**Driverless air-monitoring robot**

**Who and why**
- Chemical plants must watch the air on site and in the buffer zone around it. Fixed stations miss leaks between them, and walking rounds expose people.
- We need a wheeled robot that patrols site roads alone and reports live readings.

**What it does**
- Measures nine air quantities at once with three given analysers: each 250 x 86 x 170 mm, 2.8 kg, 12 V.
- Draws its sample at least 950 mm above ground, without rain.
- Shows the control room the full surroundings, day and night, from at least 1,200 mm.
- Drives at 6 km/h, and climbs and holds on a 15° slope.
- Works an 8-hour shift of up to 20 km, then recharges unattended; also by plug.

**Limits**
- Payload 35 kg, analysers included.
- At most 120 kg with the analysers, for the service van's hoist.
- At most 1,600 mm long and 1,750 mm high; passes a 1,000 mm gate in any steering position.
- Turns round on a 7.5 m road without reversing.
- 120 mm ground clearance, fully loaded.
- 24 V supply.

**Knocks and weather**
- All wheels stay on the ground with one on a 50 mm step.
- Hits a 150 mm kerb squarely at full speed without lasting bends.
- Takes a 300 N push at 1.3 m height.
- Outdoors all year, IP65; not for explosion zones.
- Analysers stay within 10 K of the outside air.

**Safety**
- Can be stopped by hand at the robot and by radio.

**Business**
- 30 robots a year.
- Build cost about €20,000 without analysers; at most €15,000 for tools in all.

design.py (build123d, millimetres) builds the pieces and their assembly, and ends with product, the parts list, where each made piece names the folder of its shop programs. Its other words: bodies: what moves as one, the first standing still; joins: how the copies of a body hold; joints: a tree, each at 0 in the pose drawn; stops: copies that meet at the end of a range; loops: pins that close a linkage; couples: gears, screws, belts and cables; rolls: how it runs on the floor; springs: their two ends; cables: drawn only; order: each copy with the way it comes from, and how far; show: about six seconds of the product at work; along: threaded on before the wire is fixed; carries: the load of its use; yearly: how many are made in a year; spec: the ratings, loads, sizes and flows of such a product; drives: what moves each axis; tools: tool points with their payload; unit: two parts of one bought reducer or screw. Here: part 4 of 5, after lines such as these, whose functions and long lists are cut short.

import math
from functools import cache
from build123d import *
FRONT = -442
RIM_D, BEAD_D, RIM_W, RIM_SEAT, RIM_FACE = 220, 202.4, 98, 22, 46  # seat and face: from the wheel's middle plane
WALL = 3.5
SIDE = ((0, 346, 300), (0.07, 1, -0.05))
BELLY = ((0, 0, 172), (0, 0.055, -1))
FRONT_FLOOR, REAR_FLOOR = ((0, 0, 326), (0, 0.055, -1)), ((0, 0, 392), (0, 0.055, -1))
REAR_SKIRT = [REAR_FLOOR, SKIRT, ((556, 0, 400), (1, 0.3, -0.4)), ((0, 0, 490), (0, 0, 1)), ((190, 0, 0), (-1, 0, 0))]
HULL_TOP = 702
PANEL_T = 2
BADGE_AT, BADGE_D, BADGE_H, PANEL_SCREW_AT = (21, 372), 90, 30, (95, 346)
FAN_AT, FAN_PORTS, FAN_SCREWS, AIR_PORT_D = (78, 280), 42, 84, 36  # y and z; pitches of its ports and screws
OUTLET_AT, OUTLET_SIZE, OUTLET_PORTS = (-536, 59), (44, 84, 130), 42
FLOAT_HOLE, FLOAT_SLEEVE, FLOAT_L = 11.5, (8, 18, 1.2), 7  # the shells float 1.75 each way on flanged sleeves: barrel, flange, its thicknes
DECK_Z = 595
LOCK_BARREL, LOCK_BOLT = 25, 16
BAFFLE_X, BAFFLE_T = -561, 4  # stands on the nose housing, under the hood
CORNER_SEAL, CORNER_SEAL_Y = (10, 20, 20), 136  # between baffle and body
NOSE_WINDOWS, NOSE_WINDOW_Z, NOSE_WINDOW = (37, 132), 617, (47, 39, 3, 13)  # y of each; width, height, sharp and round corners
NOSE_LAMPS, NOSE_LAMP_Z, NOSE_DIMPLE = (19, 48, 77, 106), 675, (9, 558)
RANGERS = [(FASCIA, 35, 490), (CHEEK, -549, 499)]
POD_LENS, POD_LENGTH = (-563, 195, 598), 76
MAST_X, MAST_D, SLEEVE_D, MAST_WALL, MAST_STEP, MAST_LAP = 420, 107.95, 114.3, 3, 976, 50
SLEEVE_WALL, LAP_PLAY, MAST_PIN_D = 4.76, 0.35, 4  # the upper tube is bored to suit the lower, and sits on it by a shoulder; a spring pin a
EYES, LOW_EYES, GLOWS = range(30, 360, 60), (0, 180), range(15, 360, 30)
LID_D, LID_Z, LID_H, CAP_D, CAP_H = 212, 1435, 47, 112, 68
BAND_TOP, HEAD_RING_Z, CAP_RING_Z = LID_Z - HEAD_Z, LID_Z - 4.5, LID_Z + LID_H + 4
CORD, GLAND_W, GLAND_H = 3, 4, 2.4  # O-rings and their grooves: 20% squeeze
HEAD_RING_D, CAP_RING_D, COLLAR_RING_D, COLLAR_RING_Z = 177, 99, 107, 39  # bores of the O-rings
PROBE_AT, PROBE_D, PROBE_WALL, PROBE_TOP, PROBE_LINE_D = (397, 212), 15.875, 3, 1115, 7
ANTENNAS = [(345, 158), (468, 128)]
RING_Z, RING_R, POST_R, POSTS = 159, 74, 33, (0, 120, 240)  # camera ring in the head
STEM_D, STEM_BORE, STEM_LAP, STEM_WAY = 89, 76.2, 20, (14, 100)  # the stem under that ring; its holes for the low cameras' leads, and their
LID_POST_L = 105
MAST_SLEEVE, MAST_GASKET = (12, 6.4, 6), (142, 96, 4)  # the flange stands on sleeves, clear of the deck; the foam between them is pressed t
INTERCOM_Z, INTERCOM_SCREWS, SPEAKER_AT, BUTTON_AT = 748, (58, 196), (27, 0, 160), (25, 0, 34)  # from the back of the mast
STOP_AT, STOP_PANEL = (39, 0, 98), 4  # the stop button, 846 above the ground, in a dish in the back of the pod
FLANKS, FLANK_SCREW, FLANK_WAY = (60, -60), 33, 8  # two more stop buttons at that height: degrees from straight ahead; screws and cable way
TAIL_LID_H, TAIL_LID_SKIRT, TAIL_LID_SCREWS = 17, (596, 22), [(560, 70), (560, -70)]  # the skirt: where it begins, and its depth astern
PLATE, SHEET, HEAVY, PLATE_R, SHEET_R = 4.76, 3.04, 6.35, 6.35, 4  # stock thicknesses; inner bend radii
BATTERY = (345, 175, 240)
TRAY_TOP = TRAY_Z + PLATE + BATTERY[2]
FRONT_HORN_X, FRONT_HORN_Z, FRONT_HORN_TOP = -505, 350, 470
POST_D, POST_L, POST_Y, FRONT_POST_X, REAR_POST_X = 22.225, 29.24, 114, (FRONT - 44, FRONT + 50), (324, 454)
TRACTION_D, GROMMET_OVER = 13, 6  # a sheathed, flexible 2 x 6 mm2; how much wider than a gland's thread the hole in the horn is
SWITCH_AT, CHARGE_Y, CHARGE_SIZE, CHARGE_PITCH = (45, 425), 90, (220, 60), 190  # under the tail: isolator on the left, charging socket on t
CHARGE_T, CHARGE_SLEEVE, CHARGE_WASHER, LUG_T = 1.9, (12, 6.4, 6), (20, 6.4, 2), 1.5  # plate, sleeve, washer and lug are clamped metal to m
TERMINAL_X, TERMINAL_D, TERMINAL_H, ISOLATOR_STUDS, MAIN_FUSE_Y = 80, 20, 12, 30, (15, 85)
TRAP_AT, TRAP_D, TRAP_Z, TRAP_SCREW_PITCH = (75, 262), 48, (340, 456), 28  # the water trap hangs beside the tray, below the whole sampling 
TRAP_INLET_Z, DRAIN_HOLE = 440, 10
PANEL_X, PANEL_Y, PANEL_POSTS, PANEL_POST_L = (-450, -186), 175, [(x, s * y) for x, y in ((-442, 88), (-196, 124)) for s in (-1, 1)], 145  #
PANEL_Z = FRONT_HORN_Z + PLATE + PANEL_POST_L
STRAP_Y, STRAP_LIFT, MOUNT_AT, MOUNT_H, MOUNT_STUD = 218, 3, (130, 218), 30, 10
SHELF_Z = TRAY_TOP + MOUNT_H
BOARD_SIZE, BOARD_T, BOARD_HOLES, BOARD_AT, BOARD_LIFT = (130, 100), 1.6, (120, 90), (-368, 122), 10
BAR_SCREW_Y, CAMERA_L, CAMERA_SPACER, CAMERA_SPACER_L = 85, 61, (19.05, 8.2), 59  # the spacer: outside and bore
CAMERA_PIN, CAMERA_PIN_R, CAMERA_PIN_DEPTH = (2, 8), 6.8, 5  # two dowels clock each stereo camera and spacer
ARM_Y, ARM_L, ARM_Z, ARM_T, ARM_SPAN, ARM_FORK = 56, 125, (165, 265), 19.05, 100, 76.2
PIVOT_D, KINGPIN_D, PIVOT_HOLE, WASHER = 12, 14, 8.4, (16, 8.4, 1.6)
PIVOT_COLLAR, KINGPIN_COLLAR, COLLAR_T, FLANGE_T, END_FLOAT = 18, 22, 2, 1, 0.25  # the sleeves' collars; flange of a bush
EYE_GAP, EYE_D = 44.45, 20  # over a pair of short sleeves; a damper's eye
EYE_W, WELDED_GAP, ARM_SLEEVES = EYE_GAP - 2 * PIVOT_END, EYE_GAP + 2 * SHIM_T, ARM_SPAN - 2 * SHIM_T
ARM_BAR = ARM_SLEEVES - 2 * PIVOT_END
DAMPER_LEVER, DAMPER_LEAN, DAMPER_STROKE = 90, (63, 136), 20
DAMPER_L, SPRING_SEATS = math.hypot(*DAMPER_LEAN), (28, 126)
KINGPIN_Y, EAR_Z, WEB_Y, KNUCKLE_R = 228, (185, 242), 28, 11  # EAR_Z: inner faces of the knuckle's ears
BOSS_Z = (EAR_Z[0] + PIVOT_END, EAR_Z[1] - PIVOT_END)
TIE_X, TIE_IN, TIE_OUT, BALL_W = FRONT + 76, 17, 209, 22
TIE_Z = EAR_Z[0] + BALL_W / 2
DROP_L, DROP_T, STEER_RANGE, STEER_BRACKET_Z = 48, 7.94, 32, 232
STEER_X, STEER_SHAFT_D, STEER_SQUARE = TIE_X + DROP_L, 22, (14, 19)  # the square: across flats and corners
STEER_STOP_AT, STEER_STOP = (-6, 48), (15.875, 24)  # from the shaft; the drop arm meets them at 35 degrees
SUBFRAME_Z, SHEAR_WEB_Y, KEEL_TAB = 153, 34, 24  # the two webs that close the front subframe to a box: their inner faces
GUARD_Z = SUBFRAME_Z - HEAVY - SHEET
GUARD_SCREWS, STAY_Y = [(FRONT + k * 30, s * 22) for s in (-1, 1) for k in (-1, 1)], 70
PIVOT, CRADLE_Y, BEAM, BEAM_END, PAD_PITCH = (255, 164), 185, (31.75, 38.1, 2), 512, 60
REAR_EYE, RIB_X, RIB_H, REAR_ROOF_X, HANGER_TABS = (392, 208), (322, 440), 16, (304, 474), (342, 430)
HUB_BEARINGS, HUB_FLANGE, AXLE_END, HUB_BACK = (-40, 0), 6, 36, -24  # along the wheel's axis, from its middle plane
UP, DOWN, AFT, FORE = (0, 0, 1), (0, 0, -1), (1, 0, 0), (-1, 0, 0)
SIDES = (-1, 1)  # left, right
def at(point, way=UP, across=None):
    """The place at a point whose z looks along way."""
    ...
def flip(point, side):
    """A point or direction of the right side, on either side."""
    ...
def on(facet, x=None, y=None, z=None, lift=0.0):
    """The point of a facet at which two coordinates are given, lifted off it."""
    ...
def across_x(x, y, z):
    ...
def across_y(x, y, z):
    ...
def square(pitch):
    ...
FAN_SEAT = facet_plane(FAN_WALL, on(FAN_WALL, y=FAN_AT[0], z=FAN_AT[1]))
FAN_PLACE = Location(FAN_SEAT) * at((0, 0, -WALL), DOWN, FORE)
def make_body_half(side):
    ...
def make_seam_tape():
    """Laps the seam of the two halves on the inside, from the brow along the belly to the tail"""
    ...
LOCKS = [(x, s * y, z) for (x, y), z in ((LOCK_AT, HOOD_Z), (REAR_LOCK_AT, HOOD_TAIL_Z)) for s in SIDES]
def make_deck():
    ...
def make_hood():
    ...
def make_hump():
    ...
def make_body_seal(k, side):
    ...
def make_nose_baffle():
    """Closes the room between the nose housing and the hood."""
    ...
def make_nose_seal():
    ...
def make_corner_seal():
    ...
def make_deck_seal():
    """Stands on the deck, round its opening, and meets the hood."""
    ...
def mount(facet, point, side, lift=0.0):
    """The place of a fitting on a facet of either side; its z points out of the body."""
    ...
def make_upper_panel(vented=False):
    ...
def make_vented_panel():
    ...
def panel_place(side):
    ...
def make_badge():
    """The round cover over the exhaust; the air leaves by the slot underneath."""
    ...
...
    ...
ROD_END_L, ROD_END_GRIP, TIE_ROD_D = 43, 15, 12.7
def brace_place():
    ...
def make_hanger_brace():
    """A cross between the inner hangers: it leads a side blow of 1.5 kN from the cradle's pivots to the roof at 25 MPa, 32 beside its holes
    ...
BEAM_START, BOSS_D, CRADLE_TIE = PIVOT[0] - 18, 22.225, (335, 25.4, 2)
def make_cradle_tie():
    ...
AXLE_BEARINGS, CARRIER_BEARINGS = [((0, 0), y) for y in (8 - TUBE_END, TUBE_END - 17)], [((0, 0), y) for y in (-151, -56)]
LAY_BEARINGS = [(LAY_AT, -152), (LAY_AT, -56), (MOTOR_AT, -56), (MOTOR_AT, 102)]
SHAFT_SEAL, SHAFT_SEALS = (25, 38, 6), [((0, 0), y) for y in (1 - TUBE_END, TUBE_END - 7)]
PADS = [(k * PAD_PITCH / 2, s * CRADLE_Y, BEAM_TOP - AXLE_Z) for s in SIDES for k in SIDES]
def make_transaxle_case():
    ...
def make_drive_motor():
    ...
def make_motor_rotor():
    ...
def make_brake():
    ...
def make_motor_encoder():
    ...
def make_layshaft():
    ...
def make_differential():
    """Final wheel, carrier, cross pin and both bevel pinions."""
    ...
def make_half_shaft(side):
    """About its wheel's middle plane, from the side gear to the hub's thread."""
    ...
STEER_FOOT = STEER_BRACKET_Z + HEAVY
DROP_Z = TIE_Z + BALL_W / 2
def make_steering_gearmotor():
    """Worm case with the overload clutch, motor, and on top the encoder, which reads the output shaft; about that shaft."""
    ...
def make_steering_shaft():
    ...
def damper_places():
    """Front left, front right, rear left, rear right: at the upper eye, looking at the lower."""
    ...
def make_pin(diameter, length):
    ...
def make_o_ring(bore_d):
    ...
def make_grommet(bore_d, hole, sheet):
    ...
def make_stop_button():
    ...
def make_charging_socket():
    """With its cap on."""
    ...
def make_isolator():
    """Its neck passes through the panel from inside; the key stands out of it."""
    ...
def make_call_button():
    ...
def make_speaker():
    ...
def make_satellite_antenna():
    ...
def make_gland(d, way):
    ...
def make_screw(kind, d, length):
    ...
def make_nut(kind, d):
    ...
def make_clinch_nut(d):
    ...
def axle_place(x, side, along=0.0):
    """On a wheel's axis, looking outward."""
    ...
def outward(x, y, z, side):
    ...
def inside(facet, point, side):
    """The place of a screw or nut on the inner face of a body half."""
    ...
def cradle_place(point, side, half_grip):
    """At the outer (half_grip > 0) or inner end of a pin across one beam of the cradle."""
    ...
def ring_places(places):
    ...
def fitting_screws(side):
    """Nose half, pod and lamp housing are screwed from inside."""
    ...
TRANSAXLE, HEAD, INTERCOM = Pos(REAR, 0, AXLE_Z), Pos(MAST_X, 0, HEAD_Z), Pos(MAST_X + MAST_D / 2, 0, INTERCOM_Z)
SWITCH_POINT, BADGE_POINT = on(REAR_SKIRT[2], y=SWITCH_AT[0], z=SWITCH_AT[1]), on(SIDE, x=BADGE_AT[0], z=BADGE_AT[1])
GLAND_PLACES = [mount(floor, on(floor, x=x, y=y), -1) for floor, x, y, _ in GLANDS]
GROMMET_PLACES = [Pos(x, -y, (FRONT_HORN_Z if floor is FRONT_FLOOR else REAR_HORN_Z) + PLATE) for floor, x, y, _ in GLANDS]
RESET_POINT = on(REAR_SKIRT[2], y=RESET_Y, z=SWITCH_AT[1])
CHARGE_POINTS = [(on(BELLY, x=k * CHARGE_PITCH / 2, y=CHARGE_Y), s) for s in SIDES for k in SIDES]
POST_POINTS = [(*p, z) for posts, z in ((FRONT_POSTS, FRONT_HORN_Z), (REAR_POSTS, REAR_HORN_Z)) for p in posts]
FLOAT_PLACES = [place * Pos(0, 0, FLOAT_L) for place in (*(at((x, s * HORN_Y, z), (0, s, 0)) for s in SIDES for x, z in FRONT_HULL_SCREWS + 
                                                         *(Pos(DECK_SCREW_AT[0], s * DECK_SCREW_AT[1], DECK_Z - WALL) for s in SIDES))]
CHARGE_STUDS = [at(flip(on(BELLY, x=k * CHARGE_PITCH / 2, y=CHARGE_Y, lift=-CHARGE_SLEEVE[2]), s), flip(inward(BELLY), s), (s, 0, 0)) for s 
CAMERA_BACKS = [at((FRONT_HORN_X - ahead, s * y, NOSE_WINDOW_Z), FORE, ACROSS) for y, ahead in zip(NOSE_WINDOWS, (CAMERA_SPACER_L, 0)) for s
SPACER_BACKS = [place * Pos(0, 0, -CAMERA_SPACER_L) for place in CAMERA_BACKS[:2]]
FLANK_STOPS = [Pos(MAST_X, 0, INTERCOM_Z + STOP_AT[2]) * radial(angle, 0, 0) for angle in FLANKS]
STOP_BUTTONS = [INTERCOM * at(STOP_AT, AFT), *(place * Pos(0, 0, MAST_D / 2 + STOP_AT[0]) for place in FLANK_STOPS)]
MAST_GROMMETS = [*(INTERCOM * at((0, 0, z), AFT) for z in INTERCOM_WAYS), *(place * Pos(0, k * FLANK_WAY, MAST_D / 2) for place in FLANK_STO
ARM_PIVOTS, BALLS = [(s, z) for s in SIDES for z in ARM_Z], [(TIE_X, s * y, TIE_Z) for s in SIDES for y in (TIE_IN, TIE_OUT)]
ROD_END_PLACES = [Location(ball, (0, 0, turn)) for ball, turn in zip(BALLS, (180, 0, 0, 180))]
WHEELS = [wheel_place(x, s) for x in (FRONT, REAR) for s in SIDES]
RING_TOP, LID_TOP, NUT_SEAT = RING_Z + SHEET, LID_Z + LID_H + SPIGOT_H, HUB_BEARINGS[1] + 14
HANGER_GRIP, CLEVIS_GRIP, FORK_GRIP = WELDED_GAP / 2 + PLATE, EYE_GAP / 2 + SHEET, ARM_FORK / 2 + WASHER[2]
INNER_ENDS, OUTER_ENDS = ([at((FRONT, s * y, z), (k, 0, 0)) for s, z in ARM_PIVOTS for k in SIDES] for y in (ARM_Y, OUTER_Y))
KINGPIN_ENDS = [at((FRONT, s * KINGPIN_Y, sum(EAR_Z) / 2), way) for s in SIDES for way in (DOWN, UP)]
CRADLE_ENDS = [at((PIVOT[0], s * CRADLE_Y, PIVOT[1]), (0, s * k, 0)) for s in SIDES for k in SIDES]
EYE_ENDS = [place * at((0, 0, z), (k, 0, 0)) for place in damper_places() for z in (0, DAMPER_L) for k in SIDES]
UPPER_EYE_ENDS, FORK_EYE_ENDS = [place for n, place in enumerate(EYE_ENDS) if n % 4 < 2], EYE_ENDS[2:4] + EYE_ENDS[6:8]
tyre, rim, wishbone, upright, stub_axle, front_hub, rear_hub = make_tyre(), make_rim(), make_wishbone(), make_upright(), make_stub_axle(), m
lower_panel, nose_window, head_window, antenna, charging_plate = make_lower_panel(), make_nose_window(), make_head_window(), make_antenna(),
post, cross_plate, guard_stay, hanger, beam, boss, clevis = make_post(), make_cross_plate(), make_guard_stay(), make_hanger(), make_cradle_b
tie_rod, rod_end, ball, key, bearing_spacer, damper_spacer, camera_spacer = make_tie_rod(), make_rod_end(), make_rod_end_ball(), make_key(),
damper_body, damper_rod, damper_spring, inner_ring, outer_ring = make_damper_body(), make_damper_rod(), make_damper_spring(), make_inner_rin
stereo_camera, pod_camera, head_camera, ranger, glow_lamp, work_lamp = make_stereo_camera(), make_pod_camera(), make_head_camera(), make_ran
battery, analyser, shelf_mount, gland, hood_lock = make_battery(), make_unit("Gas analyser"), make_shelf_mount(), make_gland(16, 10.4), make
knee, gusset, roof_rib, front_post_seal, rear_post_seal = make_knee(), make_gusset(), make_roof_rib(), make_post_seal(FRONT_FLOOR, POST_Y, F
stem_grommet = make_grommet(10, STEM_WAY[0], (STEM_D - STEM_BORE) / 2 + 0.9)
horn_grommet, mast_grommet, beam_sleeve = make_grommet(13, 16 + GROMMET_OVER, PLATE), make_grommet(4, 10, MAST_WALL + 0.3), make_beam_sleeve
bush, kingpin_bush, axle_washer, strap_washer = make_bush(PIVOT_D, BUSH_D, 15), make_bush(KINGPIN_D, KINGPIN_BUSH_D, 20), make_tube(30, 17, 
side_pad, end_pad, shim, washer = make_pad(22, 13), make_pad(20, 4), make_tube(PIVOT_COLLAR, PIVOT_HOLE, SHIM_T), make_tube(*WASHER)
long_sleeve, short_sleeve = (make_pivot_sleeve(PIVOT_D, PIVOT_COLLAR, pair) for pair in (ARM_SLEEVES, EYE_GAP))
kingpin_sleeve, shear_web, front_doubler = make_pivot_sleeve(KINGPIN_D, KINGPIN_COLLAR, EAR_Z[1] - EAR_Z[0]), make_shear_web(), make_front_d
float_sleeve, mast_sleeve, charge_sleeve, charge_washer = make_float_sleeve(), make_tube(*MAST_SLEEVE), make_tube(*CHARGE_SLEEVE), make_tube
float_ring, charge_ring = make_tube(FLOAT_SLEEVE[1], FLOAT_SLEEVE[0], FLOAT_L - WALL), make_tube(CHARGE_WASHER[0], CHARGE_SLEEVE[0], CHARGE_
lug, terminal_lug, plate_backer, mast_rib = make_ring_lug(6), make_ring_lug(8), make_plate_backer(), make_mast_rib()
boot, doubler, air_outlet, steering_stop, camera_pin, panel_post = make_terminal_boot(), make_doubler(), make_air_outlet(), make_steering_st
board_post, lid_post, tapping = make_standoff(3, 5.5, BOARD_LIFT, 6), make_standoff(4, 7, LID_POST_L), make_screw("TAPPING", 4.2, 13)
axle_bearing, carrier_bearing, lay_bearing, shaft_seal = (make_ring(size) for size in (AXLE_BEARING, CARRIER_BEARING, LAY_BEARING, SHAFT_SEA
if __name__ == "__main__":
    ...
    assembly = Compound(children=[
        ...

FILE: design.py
        UNITS["Fuse box"][3][0] * make_unit("Fuse box"),  # Fuse box-1
        UNITS["Stop relay"][3][0] * make_unit("Stop relay"),  # Stop relay-1
        UNITS["Radio stop"][3][0] * make_unit("Radio stop"),  # Radio stop-1
        UNITS["Drive controller"][3][0] * make_unit("Drive controller"),  # Drive controller-1
        UNITS["Contactor"][3][0] * make_unit("Contactor"),  # Contactor-1
        UNITS["Steering driver"][3][0] * make_unit("Steering driver"),  # Steering driver-1
        UNITS["Charge relay"][3][0] * make_unit("Charge relay"),  # Charge relay-1
        UNITS["Branch box"][3][0] * make_unit("Branch box"),  # Branch box-1
        *[place * make_screw("ISO4762", 4, 10) for place in unit_screws("panel")],  # Panel screw
        *[at((*p, PANEL_Z), DOWN) * make_clinch_nut(4) for p in unit_nuts("panel")],  # Panel nut
        *[board_place() * Pos(*p, -BOARD_LIFT) * board_post for p in BOARD_SCREWS],  # Board post
        board_place() * make_power_board(),  # Power board-1
        *[board_place() * Pos(*p, BOARD_T) * make_screw("ISO4762", 3, 8) for p in BOARD_SCREWS],  # Board screw
        UNITS["Video computer"][3][0] * make_unit("Video computer"),  # Video computer-1
        UNITS["Driving computer"][3][0] * make_unit("Driving computer"),  # Driving computer-1
        UNITS["Router"][3][0] * make_unit("Router"),  # Router-1
        *[place * make_screw("ISO4762", 4, 10) for place in unit_screws("horn")],  # Floor screw
        Pos(*TRAP_AT, TRAY_TOP) * make_water_trap(),  # Water trap-1
        *[Pos(*p, TRAY_TOP + EAR_T) * make_screw("ISO4762", 4, 10) for p in TRAP_SCREWS],  # Trap screw
        *[Pos(*p, TRAY_TOP) * shelf_mount for p in MOUNTS],  # Shelf mount
        Pos() * make_analyser_shelf(),  # Analyser shelf-1
        *[Pos(*p, SHELF_Z + SHEET) * make_screw("ISO4762", 6, 10) for p in MOUNTS],  # Mount screw
        *[place * analyser for place in UNITS["Gas analyser"][3]],  # Gas analyser
        UNITS["Sample pump"][3][0] * make_unit("Sample pump"),  # Sample pump-1
        UNITS["Converter"][3][0] * make_unit("Converter"),  # Converter-1
        UNITS["Mast connector"][3][0] * make_unit("Mast connector"),  # Mast connector-1
        UNITS["Bay heater"][3][0] * make_unit("Bay heater"),  # Bay heater-1
        *[place * make_screw("ISO4762", 4, 10) for place in unit_screws("shelf")],  # Shelf screw
        *[at((*p, SHELF_Z), DOWN) * make_clinch_nut(4) for p in unit_nuts("shelf")],  # Shelf nut

        Pos() * make_body_half(-1),  # Left body half-1
        Pos() * make_body_half(1),  # Right body half-1
        Pos() * make_seam_tape(),  # Seam tape-1
        *[place * float_sleeve for place in FLOAT_PLACES],  # Float sleeve
        *[place * Pos(0, 0, WALL - FLOAT_L) * float_ring for place in FLOAT_PLACES],  # Float ring
        *[place * Pos(0, 0, FLOAT_SLEEVE[2]) * make_screw("ISO7380", 5, 16) for place in FLOAT_PLACES[:-2]],  # Body screw
        Location(FAN_SEAT) * make_air_inlet(),  # Air inlet-1
        FAN_PLACE * make_filter_fan(),  # Filter fan-1
        *[FAN_PLACE * Pos(*p, EAR_T) * make_screw("ISO7380", 4, 16) for p in square(FAN_SCREWS)],  # Fan screw
        *[inside(FRONT_FLOOR, on(FRONT_FLOOR, *OUTLET_AT), s) * air_outlet for s in SIDES],  # Air outlet
        mount(BELLY, on(BELLY, *TRAP_AT), 1) * make_grommet(6, DRAIN_HOLE, WALL),  # Drain grommet-1
        panel_place(-1) * make_vented_panel(),  # Vented panel-1
        mount(SIDE, on(SIDE, x=PANEL_SCREW_AT[0], z=PANEL_SCREW_AT[1]), -1, PANEL_T) * tapping,  # Side screw-1
        panel_place(1) * make_upper_panel(),  # Upper panel-1
        *[panel_place(s) * lower_panel for s in SIDES],  # Lower panel
        mount(SIDE, BADGE_POINT, -1, PANEL_T) * make_badge(),  # Badge-1
        nose_place(-1) * make_nose_half(-1),  # Left nose half-1
        nose_place(1) * make_nose_half(1),  # Right nose half-1
        Location(across_x(BAFFLE_X, 0, 0)) * make_nose_baffle(),  # Nose baffle-1
        Pos() * make_nose_seal(),  # Nose seal-1
        *[Pos(BAFFLE_X + BAFFLE_T, s * CORNER_SEAL_Y, HULL_TOP) * make_corner_seal() for s in SIDES],  # Corner seal
        Pos() * make_body_seal(0, -1),  # Left cheek seal-1
        Pos() * make_body_seal(0, 1),  # Right cheek seal-1
        Pos() * make_body_seal(1, -1),  # Left step seal-1
        Pos() * make_body_seal(1, 1),  # Right step seal-1
        Pos() * make_body_seal(2, -1),  # Left edge seal-1
        Pos() * make_body_seal(2, 1),  # Right edge seal-1
        *[pane_place(y, s) * nose_window for s in SIDES for y in NOSE_WINDOWS],  # Nose window
        *[nose_lamp_place(y, s) * glow_lamp for s in SIDES for y in NOSE_LAMPS],  # Nose lamp
        pod_place(-1) * make_pod(-1),  # Left pod-1
        pod_place(1) * make_pod(1),  # Right pod-1
        *[at(flip(POD_LENS, s), FORE) * pod_camera for s in SIDES],  # Pod camera
        lamp_place(-1) * make_lamp_housing(-1),  # Left lamp housing-1
        lamp_place(1) * make_lamp_housing(1),  # Right lamp housing-1
        *[lamp_place(s) * work_lamp for s in SIDES],  # Work lamp
        *[place * tapping for s in SIDES for place in fitting_screws(s)],  # Fitting screw
        *[ranger_place(r, s) * ranger for s in SIDES for r in RANGERS],  # Ranger
        *[mount(BELLY, on(BELLY, x=0, y=CHARGE_Y), s) * charging_plate for s in SIDES],  # Charging plate
        *[mount(BELLY, p, s, CHARGE_T) * make_screw("ISO7380", 6, 20) for p, s in CHARGE_POINTS],  # Charging screw
        *[place * Pos(0, 0, -CHARGE_SLEEVE[2]) * charge_sleeve for place in CHARGE_STUDS],  # Charging sleeve
        *[place * Pos(0, 0, WALL - CHARGE_SLEEVE[2]) * charge_ring for place in CHARGE_STUDS],  # Charging ring
        *[place * charge_washer for place in CHARGE_STUDS],  # Charging washer
        *[place * Pos(0, 0, CHARGE_WASHER[2]) * lug for place in CHARGE_STUDS[::2]],  # Charging lug
        *[place * Pos(0, 0, CHARGE_WASHER[2] + lift) * make_nut("ISO7040", 6) for place, lift in zip(CHARGE_STUDS, (LUG_T, 0) * 2)],  # Charging nut
        *[place * gland for place in GLAND_PLACES[:2]],  # Gland
        *[place * at((0, 0, -WALL), DOWN) * make_nut("panel", 16) for place in GLAND_PLACES[:2]],  # Gland nut
        *[place * horn_grommet for place in GROMMET_PLACES[:2]],  # Horn grommet
        GLAND_PLACES[2] * make_gland(25, TRACTION_D + 0.4),  # Motor gland-1
        GLAND_PLACES[2] * at((0, 0, -WALL), DOWN) * make_nut("panel", 25),  # Motor gland nut-1
        GROMMET_PLACES[2] * make_grommet(22, 25 + GROMMET_OVER, PLATE),  # Motor grommet-1
        mount(REAR_SKIRT[2], SWITCH_POINT, 1) * make_charging_socket(),  # Charging socket-1
        inside(REAR_SKIRT[2], SWITCH_POINT, 1) * make_nut("panel", 22),  # Switch nut-1
        mount(REAR_SKIRT[2], SWITCH_POINT, -1) * make_isolator(),  # Isolator-1
        mount(REAR_SKIRT[2], SWITCH_POINT, -1) * make_nut("panel", 22),  # Switch nut-2
        mount(REAR_SKIRT[2], RESET_POINT, -1) * make_call_button(),  # Reset button-1
        inside(REAR_SKIRT[2], RESET_POINT, -1) * make_nut("panel", 16),  # Reset nut-1
        Location(across_x(FRONT_HORN_X, 0, NOSE_WINDOW_Z)) * make_camera_bar(),  # Camera bar-1
        *[place * camera_spacer for place in SPACER_BACKS],  # Camera spacer
        *[place * stereo_camera for place in CAMERA_BACKS],  # Stereo camera
        *[place * Pos(k * CAMERA_PIN_R, 0, -CAMERA_PIN[1] / 2) * camera_pin for place in CAMERA_BACKS + SPACER_BACKS for k in SIDES],  # Camera pin
        *[at((BAR_X, s * NOSE_WINDOWS[0], NOSE_WINDOW_Z), AFT) * make_screw("ISO4762", 6, 70) for s in SIDES],  # Long camera screw
        *[at((BAR_X, s * NOSE_WINDOWS[1], NOSE_WINDOW_Z), AFT) * make_screw("ISO4762", 6, 12) for s in SIDES],  # Short camera screw
        *[at((BAR_X, s * BAR_SCREW_Y, NOSE_WINDOW_Z), AFT) * make_screw("ISO4762", 5, 12) for s in SIDES],  # Bar screw

        Pos() * make_deck(),  # Deck-1
        *[place * Pos(0, 0, FLOAT_SLEEVE[2]) * make_screw("ISO7380", 5, 16) for place in FLOAT_PLACES[-2:]],  # Deck screw
        *[Pos(MAST_X + x, y, DECK_Z - WALL) * mast_sleeve for x, y in MAST_SCREWS],  # Mast sleeve
        *[Pos(x, s * y, DECK_Z) * antenna for s in SIDES for x, y in ANTENNAS],  # Antenna
        *[at((x, s * y, DECK_Z - WALL), DOWN, AFT) * make_nut("ISO4035", 12) for s in SIDES for x, y in ANTENNAS],  # Antenna nut
        Pos(0, 0, DECK_Z) * make_tail_lid(),  # Tail lid-1
        *[at((*p, DECK_Z - WALL), DOWN) * tapping for p in TAIL_LID_SCREWS],  # Tail lid screw
        probe_foot_place() * make_probe_foot(),  # Probe foot-1
        probe_socket_place() * make_probe_socket(),  # Probe socket-1
        Pos(*PROBE_AT, PROBE_SEAT) * make_probe_tube(),  # Probe tube-1
        Pos(*PROBE_AT, PROBE_SEAT + PROBE_L - 12) * make_tube(10.5, PROBE_LINE_D, 12),  # Probe bush-1
        Pos(*PROBE_AT, PROBE_TOP - PROBE_TIP) * make_probe_cap(),  # Probe cap-1
        Pos() * make_deck_seal(),  # Deck seal-1
        Pos() * make_hood(),  # Hood-1
        Pos() * make_hump(),  # Hump-1
        *[Pos(p) * hood_lock for p in LOCKS],  # Hood lock

        Pos(MAST_X, 0, (DECK_Z + FLANGE_Z - MAST_GASKET[2]) / 2) * make_mast_gasket(),  # Mast gasket-1
        Pos(MAST_X, 0, FLANGE_Z) * make_mast_flange(),  # Mast flange-1
        Pos(MAST_X, 0, LOWER_MAST_Z) * make_lower_mast(),  # Lower mast-1
        *[Pos(MAST_X + x, y, MAST_FOOT) * make_screw("ISO4762", 6, 25) for x, y in MAST_SCREWS],  # Mast screw
        *[place * mast_grommet for place in MAST_GROMMETS],  # Mast grommet
        Pos(MAST_X, 0, DECK_Z) * make_mast_collar(),  # Mast collar-1
        Pos(MAST_X, 0, DECK_Z + COLLAR_RING_Z) * make_o_ring(COLLAR_RING_D),  # Collar O-ring-1
        Pos(MAST_X, 0, MAST_STEP) * make_upper_mast(),  # Upper mast-1
        at((MAST_X + SLEEVE_D / 2, 0, MAST_PIN_Z[0]), FORE) * make_pin(MAST_PIN_D + 0.04, 8),  # Mast pin-1
        at((MAST_X + SLEEVE_D / 2 - 9, 0, MAST_PIN_Z[1]), AFT) * make_pin(MAST_PIN_D + 0.04, 20),  # Head pin-1
        Pos(MAST_X, 0, INTERCOM_Z) * make_intercom_pod(),  # Intercom pod-1
        INTERCOM * at(SPEAKER_AT, AFT) * make_speaker(),  # Speaker-1
        INTERCOM * at(BUTTON_AT, AFT) * make_call_button(),  # Call button-1
        *[place * make_stop_button() for place in STOP_BUTTONS],  # Stop button
        STOP_BUTTONS[0] * at((0, 0, -STOP_PANEL), DOWN) * make_nut("panel", 22),  # Switch nut-3
        STOP_BUTTONS[1] * at((0, 0, -STOP_PANEL), DOWN) * make_nut("panel", 22),  # Switch nut-4
        STOP_BUTTONS[2] * at((0, 0, -STOP_PANEL), DOWN) * make_nut("panel", 22),  # Switch nut-5
        *[place * make_stop_housing() for place in FLANK_STOPS],  # Stop housing
        *[place * Pos(0, k * FLANK_SCREW, MAST_D / 2 + 14) * make_screw("ISO4762", 4, 20) for place in FLANK_STOPS for k in SIDES],  # Stop housing screw
        *[INTERCOM * at((14, 0, z), AFT) * make_screw("ISO4762", 4, 20) for z in INTERCOM_SCREWS],  # Intercom screw
        HEAD * make_head_stem(),  # Head stem-1
        *[HEAD * radial(angle, STEM_D / 2, STEM_WAY[1]) * stem_grommet for angle in LOW_EYES],  # Stem grommet
        HEAD * make_head_bowl(),  # Head bowl-1
        HEAD * make_head_band(),  # Head band-1
        Pos(MAST_X, 0, HEAD_RING_Z) * make_o_ring(HEAD_RING_D),  # Head O-ring-1
        *[HEAD * place * head_window for place in eye_places()],  # Head window
        *[HEAD * place * glow_lamp for place in glow_places()],  # Head lamp
        HEAD * Pos(0, 0, RING_Z) * make_camera_ring(),  # Camera ring-1
        *[HEAD * radial(a, 0, RING_TOP) * head_camera for a in EYES],  # Ring camera
        *[HEAD * radial(a, 0, RING_Z) * Rot(0, 0, 180) * head_camera for a in LOW_EYES],  # Low camera
        *[HEAD * at((*p, RING_Z), DOWN) * make_screw("ISO4762", 3, 10) for r in HEAD_CAMERA_SCREWS for p in ring_points(r, EYES)],  # Ring camera screw
        *[HEAD * Pos(*p, RING_TOP) * make_screw("ISO4762", 3, 10) for r in HEAD_CAMERA_SCREWS for p in ring_points(r, LOW_EYES)],  # Low camera screw
        *[HEAD * Pos(*p, RING_TOP) * make_screw("ISO4762", 3, 10) for p in STEM_SCREWS],  # Ring screw
        *[HEAD * Pos(*p, RING_TOP) * lid_post for p in ring_points(POST_R, POSTS)],  # Lid post
        *[HEAD * at((*p, RING_Z), DOWN) * make_screw("ISO4762", 4, 10) for p in ring_points(POST_R, POSTS)],  # Lid post screw
        Pos(MAST_X, 0, LID_Z) * make_head_lid(),  # Head lid-1
        *[Pos(MAST_X + x, y, LID_TOP) * make_screw("ISO4762", 4, 20) for x, y in ring_points(POST_R, POSTS)],  # Lid screw
        Pos(MAST_X, 0, LID_TOP) * make_satellite_antenna(),  # Satellite antenna-1
        HEAD * at((0, 0, RING_TOP + LID_POST_L), DOWN) * make_nut("ISO4035", 12),  # Satellite antenna nut-1
        Pos(MAST_X, 0, LID_Z + LID_H) * make_head_cap(),  # Head cap-1
        Pos(MAST_X, 0, CAP_RING_Z) * make_o_ring(CAP_RING_D),  # Cap O-ring-1

        *[Location(across_x(x, 0, 0)) * cross_plate for x in (CROSS_X[0], CROSS_X[1] - PLATE)],  # Cross plate
        *[Location(across_y(FRONT, s * (SHEAR_WEB_Y + SHEET / 2) + SHEET / 2, 0)) * shear_web for s in SIDES],  # Shear web
        Pos(0, 0, FRONT_ROOF) * make_front_roof(),  # Front roof-1
        Pos(0, 0, SUBFRAME_Z - HEAVY) * make_keel_plate(),  # Keel plate-1
        Pos(STEER_X, 0, STEER_BRACKET_Z) * make_steering_bracket(),  # Steering bracket-1
        *[Pos(STEER_X + STEER_STOP_AT[0], s * STEER_STOP_AT[1], STEER_BRACKET_Z - STEER_STOP[1]) * steering_stop for s in SIDES],  # Steering stop
        *[Pos(x, y, z - POST_L) * post for x, y, z in POST_POINTS],  # Post
        *[Pos(x, y, z - POST_L) * front_post_seal for x, y, z in POST_POINTS[:4]],  # Front post seal
        *[Pos(x, y, z - POST_L) * rear_post_seal for x, y, z in POST_POINTS[4:]],  # Rear post seal
        *[Pos(x, y, z + PLATE + HEAVY) * washer for x, y, z in POST_POINTS],  # Post washer
        *[Pos(x, y, z + PLATE + HEAVY + WASHER[2]) * make_screw("ISO4762", 8, 30) for x, y, z in POST_POINTS[:4]],  # Post screw
        *[Pos(x, y, z + PLATE + HEAVY + WASHER[2]) * make_screw("ISO4762", 8, 30) for x, y, z in POST_POINTS[4:]],  # Rear post screw
        Pos() * make_front_guard(),  # Front guard-1
        *[Location(across_y(0, s * STAY_Y + SHEET / 2, 0)) * guard_stay for s in SIDES],  # Guard stay
        *[at((*p, GUARD_Z), DOWN) * make_screw("ISO7380", 6, 10) for p in GUARD_SCREWS],  # Guard screw
        *[outward(FRONT, ARM_Y, z, s) * wishbone for s, z in ARM_PIVOTS],  # Wishbone
        *[place * Pos(0, 0, ARM_BAR / 2) * bush for place in INNER_ENDS],  # Wishbone bush
        *[place * long_sleeve for place in INNER_ENDS],  # Inner sleeve
        *[place * Pos(0, 0, ARM_SLEEVES / 2) * shim for place in INNER_ENDS],  # Wishbone shim
        *[at((CROSS_X[1], s * ARM_Y, z), AFT) * make_screw("ISO4762", 8, 120) for s, z in ARM_PIVOTS],  # Inner pivot
        *[at((CROSS_X[0], s * ARM_Y, z), FORE, UP) * make_nut("ISO7040", 8) for s, z in ARM_PIVOTS],  # Inner pivot nut
        *[outward(FRONT, OUTER_Y, 0, s) * upright for s in SIDES],  # Upright
        *[place * Pos(0, 0, EYE_W / 2) * bush for place in OUTER_ENDS],  # Upright bush
        *[place * short_sleeve for place in OUTER_ENDS],  # Outer sleeve
        *[place * Pos(0, 0, ARM_FORK / 2) * washer for place in OUTER_ENDS + FORK_EYE_ENDS],  # Wishbone washer
        *[at((FRONT + FORK_GRIP, s * OUTER_Y, z), AFT) * make_screw("ISO4762", 8, 90) for s, z in ARM_PIVOTS],  # Outer pivot
        *[at((FRONT - FORK_GRIP, s * OUTER_Y, z), FORE) * make_nut("ISO7040", 8) for s, z in ARM_PIVOTS],  # Outer pivot nut

        *[at((FRONT, s * KINGPIN_Y, z), way) * kingpin_bush for s in SIDES for z, way in zip(BOSS_Z, (DOWN, UP))],  # Kingpin bush
        Pos(FRONT, -KINGPIN_Y, 0) * make_knuckle(-1),  # Left knuckle-1
        Pos(FRONT, KINGPIN_Y, 0) * make_knuckle(1),  # Right knuckle-1
        *[place * kingpin_sleeve for place in KINGPIN_ENDS],  # Kingpin sleeve
        *[Pos(FRONT, s * KINGPIN_Y, EAR_Z[1] + HEAVY) * make_screw("ISO4762", 10, 90) for s in SIDES],  # Kingpin
        *[at((FRONT, s * KINGPIN_Y, EAR_Z[0] - HEAVY), DOWN) * make_nut("ISO7040", 10) for s in SIDES],  # Kingpin nut
        *[axle_place(FRONT, s) * stub_axle for s in SIDES],  # Stub axle
        *[place * front_hub for place in WHEELS[:2]],  # Front hub
        *[axle_place(FRONT, s, along) * inner_ring for s in SIDES for along in HUB_BEARINGS],  # Inner ring
        *[axle_place(FRONT, s, along) * outer_ring for s in SIDES for along in HUB_BEARINGS],  # Outer ring
        *[axle_place(FRONT, s, HUB_BEARINGS[0] + 14) * bearing_spacer for s in SIDES],  # Bearing spacer
        Pos(STEER_X, 0, STEER_FOOT) * make_steering_gearmotor(),  # Steering gearmotor-1
        Pos(STEER_X, 0, STEER_FOOT) * make_steering_shaft(),  # Steering shaft-1
        *[at((STEER_X + x, y, STEER_BRACKET_Z), DOWN) * make_screw("ISO7380", 6, 16) for x, y in STEER_SCREWS],  # Gearmotor screw
        Pos(STEER_X, 0, DROP_Z) * make_drop_arm(),  # Drop arm-1
        at((STEER_X, 0, DROP_Z), DOWN) * make_tube(18, 6.4, 1.6),  # Drop arm washer-1
        at((STEER_X, 0, DROP_Z - 1.6), DOWN) * make_screw("ISO4762", 6, 16),  # Drop arm screw-1
        *[at((TIE_X, s * (TIE_IN + TIE_OUT) / 2, TIE_Z), (0, 1, 0)) * tie_rod for s in SIDES],  # Tie rod
        *[place * rod_end for place in ROD_END_PLACES],  # Rod end
        *[Pos(p) * ball for p in BALLS],  # Rod end ball
        *[place * at((0, ROD_END_L, 0), (0, 1, 0)) * make_nut("ISO4035", 10) for place in ROD_END_PLACES],  # Tie rod nut
        *[Pos(p) * at((0, 0, k * BALL_W / 2), (0, 0, k)) * make_screw("ISO4762", 10, 45) for p, k in zip(BALLS, SIDES * 2)],  # Rod end screw
        *[Pos(p) * at((0, 0, -k * (BALL_W / 2 + grip)), (0, 0, -k)) * make_nut("ISO7040", 10) for p, k, grip in zip(BALLS, SIDES * 2, (DROP_T, HEAVY) * 2)],  # Rod end nut

        *[place * damper_body for place in damper_places()],  # Damper body
        *[place * damper_rod for place in damper_places()],  # Damper rod
        *[place * Pos(0, 0, SPRING_SEATS[0]) * damper_spring for place in damper_places()],  # Damper spring
        *[place * Pos(0, 0, EYE_W / 2) * bush for place in EYE_ENDS],  # Damper bush
        *[place * short_sleeve for place in EYE_ENDS],  # Damper sleeve
        *[place * Pos(0, 0, EYE_GAP / 2) * shim for place in UPPER_EYE_ENDS],  # Damper shim
        *[place * Pos(0, 0, WELDED_GAP / 2) * damper_spacer for place in UPPER_EYE_ENDS[:4]],  # Damper spacer
        *[at((CROSS_X[1], s * HIGH_EYE[0], HIGH_EYE[1]), AFT) * make_screw("ISO4762", 8, 120) for s in SIDES],  # Upper damper screw
        *[at((CROSS_X[0], s * HIGH_EYE[0], HIGH_EYE[1]), FORE) * make_nut("ISO7040", 8) for s in SIDES],  # Upper damper nut
        *[at((FRONT + FORK_GRIP, s * LOW_EYE[0], LOW_EYE[1]), AFT) * make_screw("ISO4762", 8, 90) for s in SIDES],  # Lower damper screw
        *[at((FRONT - FORK_GRIP, s * LOW_EYE[0], LOW_EYE[1]), FORE) * make_nut("ISO7040", 8) for s in SIDES],  # Lower damper nut
        *[cradle_place(eye, s, grip) * make_screw("ISO4762", 8, 70) for eye, grip in ((REAR_HIGH_EYE, HANGER_GRIP), (REAR_EYE, CLEVIS_GRIP)) for s in SIDES],  # Rear damper screw
        *[cradle_place(eye, s, -grip) * make_nut("ISO7040", 8) for eye, grip in ((REAR_HIGH_EYE, HANGER_GRIP), (REAR_EYE, CLEVIS_GRIP)) for s in SIDES],  # Rear damper nut

        Pos(0, 0, REAR_ROOF) * make_rear_roof(),  # Rear roof-1
        *[Location(across_y(0, s * CRADLE_Y + y, 0)) * hanger for s in SIDES for y in (-WELDED_GAP / 2, HANGER_GRIP)],  # Hanger
        *[Location(across_x(x, 0, REAR_ROOF)) * roof_rib for x in RIB_X],  # Roof rib
        brace_place() * make_hanger_brace(),  # Hanger brace-1
        *[Pos(0, s * CRADLE_Y, PIVOT[1]) * beam for s in SIDES],  # Cradle beam
        *[TRANSAXLE * Pos(x, y, z - BEAM[1]) * beam_sleeve for x, y, z in PADS],  # Beam sleeve
        at((CRADLE_TIE[0], 0, PIVOT[1]), (0, 1, 0), AFT) * make_cradle_tie(),  # Cradle tie-1
        *[at((PIVOT[0], s * CRADLE_Y - EYE_W / 2, PIVOT[1]), (0, 1, 0)) * boss for s in SIDES],  # Pivot boss
        *[Pos(REAR_EYE[0], s * CRADLE_Y, 0) * clevis for s in SIDES],  # Damper clevis
        *[place * Pos(0, 0, EYE_W / 2) * bush for place in CRADLE_ENDS],  # Cradle bush
        *[place * Pos(0, 0, EYE_GAP / 2) * shim for place in CRADLE_ENDS],  # Cradle shim
        *[place * short_sleeve for place in CRADLE_ENDS],  # Cradle sleeve
        *[cradle_place(PIVOT, s, HANGER_GRIP) * make_screw("ISO4762", 8, 70) for s in SIDES],  # Cradle pivot
        *[cradle_place(PIVOT, s, -HANGER_GRIP) * make_nut("ISO7040", 8) for s in SIDES],  # Cradle pivot nut
        TRANSAXLE * make_transaxle_case(),  # Transaxle case-1
        TRANSAXLE * make_drive_motor(),  # Drive motor-1
        TRANSAXLE * make_motor_rotor(),  # Motor rotor-1
        TRANSAXLE * make_brake(),  # Brake-1
        TRANSAXLE * make_motor_encoder(),  # Motor encoder-1
        TRANSAXLE * make_layshaft(),  # Layshaft-1
        TRANSAXLE * make_differential(),  # Differential-1
        WHEELS[2] * make_half_shaft(-1),  # Left half shaft-1
        WHEELS[3] * make_half_shaft(1),  # Right half shaft-1
        *[place * axle_bearing for place in ring_places(AXLE_BEARINGS)],  # Axle bearing
        *[place * carrier_bearing for place in ring_places(CARRIER_BEARINGS)],  # Carrier bearing
        *[place * lay_bearing for place in ring_places(LAY_BEARINGS)],  # Shaft bearing
        *[place * shaft_seal for place in ring_places(SHAFT_SEALS)],  # Shaft seal
        *[TRANSAXLE * at((x, y, z - BEAM[1]), DOWN) * make_screw("ISO7380", 8, 55) for x, y, z in PADS],  # Transaxle screw
        *[place * KEY_AT * key for place in WHEELS[2:]],  # Key
        *[place * rear_hub for place in WHEELS[2:]],  # Rear hub

        *[place * Pos(0, 0, NUT_SEAT) * axle_washer for place in WHEELS],  # Axle washer
        *[place * Pos(0, 0, NUT_SEAT + 3) * make_nut("DIN985", 16) for place in WHEELS],  # Axle nut
        *[place * rim for place in WHEELS],  # Rim
        *[place * tyre for place in WHEELS],  # Tyre
        *[place * Pos(*p, RIM_FACE - 7) * make_screw("ISO4762", 6, 30) for place in WHEELS for p in WHEEL_SCREWS],  # Wheel screw
    ])


# ---------------------------------------------------------------- the product
def copies(name, *numbers):
    return [f"{name}-{n}" for n in numbers]


def every(name, count):
    return copies(name, *range(1, count + 1))


def share(name, each, k):
    """The k-th lot (from 0) of so many copies each."""
    return copies(name, *range(k * each + 1, (k + 1) * each + 1))


def thread(male, d, start, end, pitch=None):
    return {"male": male, "d": d, "pitch": pitch or {3: 0.5, 4: 0.7, 5: 0.8, 6: 1, 8: 1.25, 10: 1.5, 12: 1.75}[d], "from": list(Vector(start)), "to": list(Vector(end))}


def on_axis(male, d, z0, z1, pitch=None):
    return thread(male, d, (0, 0, z0), (0, 0, z1), pitch)


def tapped(holes):
    return [thread(False, d, mouth, Vector(mouth) + Vector(way) * (depth - 3)) for mouth, way, d, depth, how in holes if how == "tap"]


def bought(name, finish, grams, *threads, **more):
    return {"bought": name, "finish": finish, "grams": grams, **({"threads": list(threads)} if threads else {}), **more}


WHITE, GREY, BLACK = "#eef0ee plastic", "#7d898c plastic", "black paint"
MADE = {
    ("ASA", GREY): ["Left body half", "Right body half"],
    ("ASA", WHITE): ["Deck", "Hood", "Hump", "Upper panel", "Vented panel", "Lower panel", "Left nose half", "Right nose half", "Left pod", "Right pod", "Left lamp housing", "Right lamp housing",
                     "Mast collar", "Intercom pod", "Stop housing", "Head lid", "Tail lid", "Probe foot", "Probe socket", "Probe cap", "Nose baffle"],
    ("ASA", "#eef0ee paint"): ["Head bowl", "Head band", "Head cap"],
    ("ASA", "#c4c8c9 plastic"): ["Badge"],
    ("acrylic", "#14171a plastic"): ["Nose window", "Head window"],
    ("aluminium 5052-H32", "aluminium"): ["Battery tray", "Front bulkhead", "Rear bulkhead", "Front horn", "Rear horn", "Nose bulkhead", "Deck plate", "Mast rib", "Knee", "Gusset", "Battery strap", "Analyser shelf", "Camera bar", "Camera ring", "Doubler", "Front doubler", "Power panel"],
    ("aluminium 5052-H32", "#eef0ee paint"): ["Mast flange"],
    ("aluminium 6061-T6", "#eef0ee paint"): ["Lower mast", "Upper mast"],
    ("aluminium 6061-T6", "black anodised aluminium"): ["Wishbone", "Upright"],
    ("aluminium 6061-T6", "aluminium"): ["Front hub", "Rear hub", "Camera spacer", "Head stem"],
    ("mild steel S235", BLACK): ["Cross plate", "Shear web", "Front roof", "Keel plate", "Steering bracket", "Post", "Front guard", "Guard stay", "Rear roof", "Roof rib", "Hanger", "Cradle beam", "Beam sleeve", "Cradle tie", "Pivot boss", "Damper clevis",
                                 "Hanger brace", "Steering stop", "Damper spacer"],
    ("mild steel S235", "blackened steel"): ["Bearing spacer"],
    ("structural steel S355", "blackened steel"): ["Left knuckle", "Right knuckle", "Drop arm", "Stub axle", "Tie rod"],
    ("stainless steel 304", "stainless steel"): ["Probe tube"],
    ("copper", "nickel"): ["Charging plate"],
    ("foam", "black rubber"): ["Mast gasket"],
    ("ASA", "black plastic"): ["Plate backer"],
    ("FR4", "green plastic"): ["Power board"],
}
AXLE_THREAD = on_axis(True, 16, AXLE_END, NUT_SEAT + 2.5, 1.5)
THREADS = {"Battery tray": tapped(tray_holes()), "Front horn": tapped(front_horn_holes()), "Rear horn": tapped(rear_horn_holes()), "Power panel": tapped(power_panel_holes()), "Head stem": tapped(stem_holes()), "Stub axle": [AXLE_THREAD]}
# Screws are zinc-flake coated, class 10.9; those that go into metal and have no lock nut carry a dry locking patch. No liquid locker comes near the ASA. Fittings and screws on the shells are bedded in butyl tape.
STANDARD = {
    "ISO4762 M3x8": ["Board screw"], "ISO4762 M3x10": ["Ring camera screw", "Low camera screw", "Ring screw"], "ISO4762 M4x10": ["Shelf screw", "Panel screw", "Floor screw", "Trap screw", "Lid post screw"],
    "ISO4762 M4x20": ["Lid screw", "Intercom screw", "Stop housing screw"], "ISO4762 M5x12": ["Bar screw"], "ISO4762 M6x10": ["Mount screw"], "ISO4762 M6x12": ["Short camera screw", "Panel post screw"], "ISO4762 M6x20": ["Strap screw"],
    "ISO4762 M6x16": ["Drop arm screw"], "ISO4762 M6x25": ["Mast screw"], "ISO4762 M6x30": ["Wheel screw"], "ISO4762 M6x70": ["Long camera screw"],
    "ISO4762 M8x30": ["Post screw", "Rear post screw"], "ISO4762 M8x70": ["Rear damper screw", "Cradle pivot"], "ISO4762 M8x90": ["Lower damper screw", "Outer pivot"], "ISO4762 M8x120": ["Upper damper screw", "Inner pivot"],
    "ISO4762 M10x45": ["Rod end screw"], "ISO4762 M10x90": ["Kingpin"], "ISO2338 2x8": ["Camera pin"],
    "ISO7380 M4x16": ["Fan screw"], "ISO7380 M5x16": ["Body screw", "Deck screw"], "ISO7380 M6x10": ["Guard screw"], "ISO7380 M6x16": ["Gearmotor screw"], "ISO7380 M6x20": ["Charging screw"], "ISO7380 M8x12": ["Terminal screw"], "ISO7380 M8x55": ["Transaxle screw"],
    "TAPPING 4.2x13": ["Fitting screw", "Tail lid screw", "Side screw"],
    "ISO7040 M6": ["Charging nut"], "ISO7040 M8": ["Upper damper nut", "Lower damper nut", "Rear damper nut", "Inner pivot nut", "Outer pivot nut", "Cradle pivot nut"],
    "ISO7040 M10": ["Rod end nut", "Kingpin nut"],
    "ISO4035 M10": ["Tie rod nut"], "ISO4035 M12": ["Antenna nut", "Satellite antenna nut"], "ISO7089 M8": ["Post washer", "Wishbone washer"], "ISO7089 M16": ["Axle washer"],
    "FOOT 22x13": ["Side pad"], "FOOT 20x4": ["End pad", "Strap pad"], "CLINCH M4": ["Shelf nut", "Panel nut"], "CLINCH M6": ["Clinch nut", "Tray nut", "Lock nut"], "GLAND M16": ["Gland"], "BEARING 6204": ["Inner ring", "Outer ring"],
    **{f"ORING {size}x{CORD}": [f"{name} O-ring"] for name, size in (("Head", HEAD_RING_D), ("Cap", CAP_RING_D), ("Collar", COLLAR_RING_D))},
}
AXLE = "transaxle 24 V 500 W: brushed motor, 23.75:1 gearbox with differential, 6 N m power-off brake, 1024 pulse encoder"
# One newton at a front tyre gives 0.052 N m at the steering shaft: the clutch spares the worm from 1 kN on, and the encoder still reads the wheels
GEARMOTOR = "servo motor 24 V 60 W with worm gear and overload clutch (slips above 50 N m), 10 rpm, 25 N m, IP65, 12 bit absolute encoder on the output"
# Each spring gives 410 N as it stands, 270 N at its wheel, and still 35 N at full droop
DAMPER = "coil-over damper 150 mm, eyes bored 14, stroke 40, spring 18.6 N/mm, 120 long when free"
WHEEL, ROD_END = "wheel 145/75R8: knobby tyre on a cast five-spoke rim", "rod end ISO 12240-4 M10 female, with spacers"
BOUGHT = {
    **{name: bought(sold_as, finish, grams) for name, (_, _, _, _, grams, finish, sold_as) in UNITS.items()},
    "Battery": bought("lithium iron phosphate battery 12.8 V 120 Ah with protection circuit, thermistor and built-in heater for charging in frost", "black plastic", 14000,
                      *(thread(False, 8, (k * TERMINAL_X, 0, BATTERY[2] + TERMINAL_H), (k * TERMINAL_X, 0, BATTERY[2] - 2)) for k in SIDES)),
    "Main fuse": bought("covered battery terminal fuse holder M8 with MEGA fuse 100 A", "black plastic", 80),
    "Terminal lug": bought("tinned copper ring lug M8 for 16 mm2", "nickel", 8, material="copper"),
    "Terminal boot": bought("insulating boot for M8 battery terminals", "black rubber", 6, material="rubber EPDM"),
    "Water trap": bought("heated water trap 24 V 15 W with 2 micron PTFE filter, automatic drain and a feed for the line's heating wire", "clear", 220),
    # The membranes pass 0.05 m/s at 100 Pa. 45 m3/h ask 76 Pa of the inlet, 50 of the outlets and 35 of the ports: 160 Pa, where the fan gives 200.
    # 195 W, the fan's own among them, leave with that air (15 W/K) and by the skin (9 W/K): the bay stays within 8 K of the air outside.
    "Filter fan": bought("radial blower 97 x 33, 24 V 15 W, 45 m3/h at 200 Pa, with inlet plenum and thermostat", "black plastic", 220),
    "Air inlet": bought("louvred inlet cassette with 0.33 m2 of pleated ePTFE membrane, IP65", "black plastic", 260, *(thread(False, 4, (*p, 0), (*p, 12)) for p in square(FAN_SCREWS))),
    "Air outlet": bought("outlet vent cassette with 0.25 m2 of pleated ePTFE membrane, IP65", "black plastic", 160),
    "Seam tape": bought("glass-fibre tape 30 wide, laid in methacrylate resin", "#d9dcc8 plastic", 110),
    "Float sleeve": bought("flanged stainless spacer 8 x 5.3 x 7, flange 18", "stainless steel", 3),
    "Mast sleeve": bought("stainless spacer 12 x 6.4 x 6", "stainless steel", 4),
    "Charging sleeve": bought("tinned copper spacer 12 x 6.4 x 6", "nickel", 4, material="copper"),
    "Float ring": bought("self-adhesive EPDM foam ring 18 x 8, 6 thick when free", "black rubber", 0.3, material="foam"),
    "Charging ring": bought("self-adhesive EPDM foam ring 20 x 12, 6 thick when free", "black rubber", 0.3, material="foam"),
    "Charging washer": bought("tinned copper washer 20 x 6.4 x 2", "nickel", 5, material="copper"),
    "Charging lug": bought("tinned copper ring lug M6 for 10 mm2", "nickel", 4, material="copper"),
    "Charging socket": bought("charging socket 24 V 20 A, 22 mm, with a pilot contact that the plug opens, and screw cap, IP67", "black plastic", 40, on_axis(True, 22, 0, -12, 1.5)),
    "Probe bush": bought("silicone sealing bush 10.5 x 7 x 12", "white rubber", 1, material="silicone"),
    "Drain grommet": bought("rubber grommet 10 x 6 for 3.5 mm panels", "black rubber", 1, material="rubber EPDM"),
    "Mast pin": bought("stainless spring pin ISO 8752 4 x 8", "stainless steel", 1), "Head pin": bought("stainless spring pin ISO 8752 4 x 20", "stainless steel", 1),
    "Panel post": bought("hexagon spacer M6 x 145, male and female", "aluminium", 32, on_axis(True, 6, 0, -8), on_axis(False, 6, PANEL_POST_L, PANEL_POST_L - 14)),
    "Transaxle case": bought(AXLE, "aluminium", 2900, *(thread(False, 8, p, Vector(p) + Vector(0, 0, 18)) for p in PADS)),
    "Drive motor": bought(AXLE, BLACK, 2700), "Motor rotor": bought(AXLE, "steel", 2200), "Brake": bought(AXLE, BLACK, 750), "Motor encoder": bought(AXLE, "black plastic", 60),
    "Layshaft": bought(AXLE, "steel", 560), "Differential": bought(AXLE, "steel", 1500),
    "Left half shaft": bought(AXLE, "steel", 850, AXLE_THREAD), "Right half shaft": bought(AXLE, "steel", 1600, AXLE_THREAD),
    "Axle bearing": bought(AXLE, "steel", 42), "Carrier bearing": bought(AXLE, "steel", 29), "Shaft bearing": bought(AXLE, "steel", 22), "Shaft seal": bought(AXLE, "black plastic", 7),
    **{f"{name} sleeve": bought(f"hardened and ground stainless pivot sleeve {d} x {d - 3.8:.1f} x {pair / 2:.4g}, collar {collar} x {COLLAR_T}", "stainless steel", round(0.023 * (d - 1.9) * pair + 0.012 * (collar ** 2 - d ** 2)), material="stainless steel 420")
       for name, d, collar, pair in (("Inner", PIVOT_D, PIVOT_COLLAR, ARM_SLEEVES), *((name, PIVOT_D, PIVOT_COLLAR, EYE_GAP) for name in ("Outer", "Cradle", "Damper")), ("Kingpin", KINGPIN_D, KINGPIN_COLLAR, EAR_Z[1] - EAR_Z[0]))},
    "Axle nut": bought("nylon-insert lock nut DIN 985 M16 x 1.5", "zinc steel", 34, on_axis(False, 16, 0, 10.5, 1.5)),
    **{f"{name} shim": bought("stainless shim washer 8.4 x 18 x 1.5, from a set in steps of 0.1", "stainless steel", 2) for name in ("Cradle", "Wishbone", "Damper")},
    "Strap washer": bought("thick washer DIN 7349 M6", "zinc steel", 5),
    "Key": bought("parallel key DIN 6885 A 6 x 6 x 32", "steel", 9, material="steel C45"),
    "Steering gearmotor": bought(GEARMOTOR, BLACK, 1700, *(thread(False, 6, (*p, 0), (*p, 14)) for p in STEER_SCREWS)),
    "Steering shaft": bought(GEARMOTOR, "steel", 250, on_axis(False, 6, DROP_Z + 0.5 - STEER_FOOT, DROP_Z + 18.5 - STEER_FOOT)),
    "Drop arm washer": bought("large washer ISO 7093 M6", "zinc steel", 3),
    "Rod end": bought(ROD_END, "zinc steel", 58, thread(False, 10, (0, ROD_END_L, 0), (0, ROD_END_L - 20, 0))), "Rod end ball": bought(ROD_END, "steel", 24),
    "Damper body": bought(DAMPER, "#1f4fa8 paint", 190), "Damper rod": bought(DAMPER, "steel", 140), "Damper spring": bought(DAMPER, "#1f4fa8 paint", 150, material="spring steel"),
    "Rim": bought(WHEEL, "#b9bec2 paint", 1500, material="aluminium A356"), "Tyre": bought(WHEEL, "black rubber", 2600, material="rubber"),
    **{name: bought("dry-running flanged polymer bush 12 x 14 x 16", "#4a4c4e plastic", 1, material="PA6-GF30") for name in ("Wishbone bush", "Upright bush", "Cradle bush", "Damper bush")},
    "Kingpin bush": bought("dry-running flanged polymer bush 14 x 16 x 21", "#4a4c4e plastic", 2, material="PA6-GF30"),
    "Stereo camera": bought("barrel camera 12 V 2 W, 720p, global shutter, with a dowel hole and slot", "black plastic", 40, on_axis(False, 6, 0, 12)),
    "Pod camera": bought("flush camera 12 V 2 W, IP67, with a rear lead and a 7 mm plug", "black plastic", 25),
    **{name: bought("board camera 12 V 2 W in a metal case, 720p, M12 lens 72 degrees", "black plastic", 35, *(thread(False, 3, (0, 0, r), (0, 8, r)) for r in HEAD_CAMERA_SCREWS)) for name in ("Ring camera", "Low camera")},
    "Ranger": bought("ultrasonic ranger 12 V 0.3 W, IP67", "black plastic", 15),
    **{name: bought("infrared LED lamp 24 V 0.5 W, IP67", "#3a3d40 plastic", 3) for name in ("Nose lamp", "Head lamp")},
    "Work lamp": bought("four-LED lamp 24 V 10 W in a finned die-cast body, IP67", "#2b2e31 plastic", 110),
    "Antenna": bought("stub antenna, Wi-Fi and LTE, M12 stud", "black plastic", 35, on_axis(True, 12, 0, -14)),
    "Satellite antenna": bought("active GNSS antenna 5 V, M12 stud", "black plastic", 90, on_axis(True, 12, 0, -22)),
    "Speaker": bought("speaker 45 mm 8 ohm 3 W with microphone, IP65", "black plastic", 40),
    "Call button": bought("push button 16 mm 24 V, IP67", "stainless steel", 15),
    "Reset button": bought("push button 16 mm 24 V with blue ring, IP67", "stainless steel", 15, on_axis(True, 16, 0, -12, 1)), "Reset nut": bought("panel nut M16 x 1", "stainless steel", 4, on_axis(False, 16, 0, 4, 1)),
    "Stop button": bought("emergency stop button 22 mm, latching, 2 NC, 24 V 6 A, IP65", "#c0281e plastic", 60, on_axis(True, 22, 0, -12, 1.5)),
    "Isolator": bought("battery isolator key switch 24 V 200 A, IP67", "#c0281e plastic", 160, on_axis(True, 22, 12, -WALL, 1.5)),
    "Switch nut": bought("panel nut M22 x 1.5", "black plastic", 3, on_axis(False, 22, 0, 5, 1.5)),
    "Gland nut": bought("gland nut M16 x 1.5", "black plastic", 2, on_axis(False, 16, 0, 4, 1.5)),
    "Motor gland": bought("cable gland M25 x 1.5 for cables of 11 to 17, IP68", "black plastic", 20, on_axis(True, 25, -8, 0, 1.5)), "Motor gland nut": bought("gland nut M25 x 1.5", "black plastic", 4, on_axis(False, 25, 0, 4.5, 1.5)),
    "Motor grommet": bought("rubber grommet 31 x 22 for 5 mm panels", "black rubber", 6, material="rubber EPDM"),
    "Hood lock": bought("flush screw lock with sealing washer, M6 bolt", "#3a3d40 paint", 55, on_axis(True, 6, -LOCK_BARREL, -LOCK_BARREL - LOCK_BOLT)),
    **{name: bought("EPDM foam bulb seal for edges, 13 high", "black rubber", grams, material="foam") for name, grams in (("Left edge seal", 28), ("Right edge seal", 28), ("Left cheek seal", 12), ("Right cheek seal", 12), ("Nose seal", 8))},
    **{f"{hand} step seal": bought("self-adhesive EPDM foam wedge 16 x 25, 55 high when free", "black rubber", 2, material="foam") for hand in ("Left", "Right")},
    "Deck seal": bought("self-adhesive EPDM foam bulb seal, 28 high", "black rubber", 60, material="foam"),
    "Corner seal": bought("self-adhesive EPDM foam block 20 x 20, 13 thick when free", "black rubber", 1, material="foam"),
    **{f"{end} post seal": bought(f"self-adhesive EPDM foam ring 36 x 22, {high} high when free", "black rubber", 2, material="foam") for end, high in (("Front", 16), ("Rear", 19))},
    "Horn grommet": bought("rubber grommet 22 x 13 for 5 mm panels", "black rubber", 4, material="rubber EPDM"),
    "Stem grommet": bought("rubber grommet 14 x 10 for 7 mm panels", "black rubber", 1, material="rubber EPDM"),
    "Mast grommet": bought("rubber grommet 10 x 4 for 3 mm panels", "black rubber", 1, material="rubber EPDM"),
    "Shelf mount": bought("rubber-metal mount 20 x 30, M6 male and female", "black rubber", 28, on_axis(True, 6, 0, -MOUNT_STUD), on_axis(False, 6, MOUNT_H, MOUNT_H - 9)),
    "Board post": bought("hexagon spacer M3 x 10, male and female", "brass", 2, on_axis(True, 3, 0, -6), on_axis(False, 3, BOARD_LIFT, 2)),
    "Lid post": bought("hexagon spacer M4 x 105, female", "aluminium", 11, on_axis(False, 4, 0, 14), on_axis(False, 4, LID_POST_L, LID_POST_L - 14)),
}
HANDS = [(k, s, hand) for k, (s, hand) in enumerate(zip(SIDES, ("left", "right")))]


def damper_length(lever, upper, angle):
    """Between the eyes, when an arm has turned; both are given from the arm's pivot."""
    turn = math.radians(angle)
    return math.hypot(lever[0] * math.cos(turn) - lever[1] * math.sin(turn) - upper[0], lever[0] * math.sin(turn) + lever[1] * math.cos(turn) - upper[1])


def swing(pivot, lower, upper):
    """An arm's droop and bump in degrees, up to the damper's end stops."""
    lever, top = ((p[0] - pivot[0], p[1] - pivot[1]) for p in (lower, upper))
    free = [tenths / 10 for tenths in range(-200, 201) if abs(damper_length(lever, top, tenths / 10) - DAMPER_L) <= DAMPER_STROKE]
    return [free[0], free[-1]]


ARM_RANGE, CRADLE_RANGE = swing((ARM_Y, ARM_Z[0]), LOW_EYE, HIGH_EYE), swing(PIVOT, REAR_EYE, REAR_HIGH_EYE)


def hinge(name, on_body, point, axis, **more):
    return {"name": name, "type": "hinge", "on": on_body, "moves": name, "at": list(point), "axis": list(axis), **more}


BODIES = {
    "frame": [],
    "steering": ["Steering shaft-1", "Drop arm-1", "Drop arm washer-1", "Drop arm screw-1", *(c for name in ("Rod end ball", "Rod end screw", "Rod end nut") for c in copies(name, 1, 3))],
    "cradle": [*every("Cradle beam", 2), *every("Beam sleeve", 4), "Cradle tie-1", *every("Pivot boss", 2), *every("Damper clevis", 2), *every("Cradle bush", 4), *copies("Rear damper screw", 3, 4), *copies("Rear damper nut", 3, 4),
               *copies("Damper sleeve", 11, 12, 15, 16), "Transaxle case-1", "Drive motor-1", "Brake-1", "Motor encoder-1", *every("Axle bearing", 2), *every("Carrier bearing", 2), *every("Shaft bearing", 4), *every("Shaft seal", 2), *every("Transaxle screw", 4)],
    "rotor": ["Motor rotor-1"], "layshaft": ["Layshaft-1"], "differential": ["Differential-1"],
}
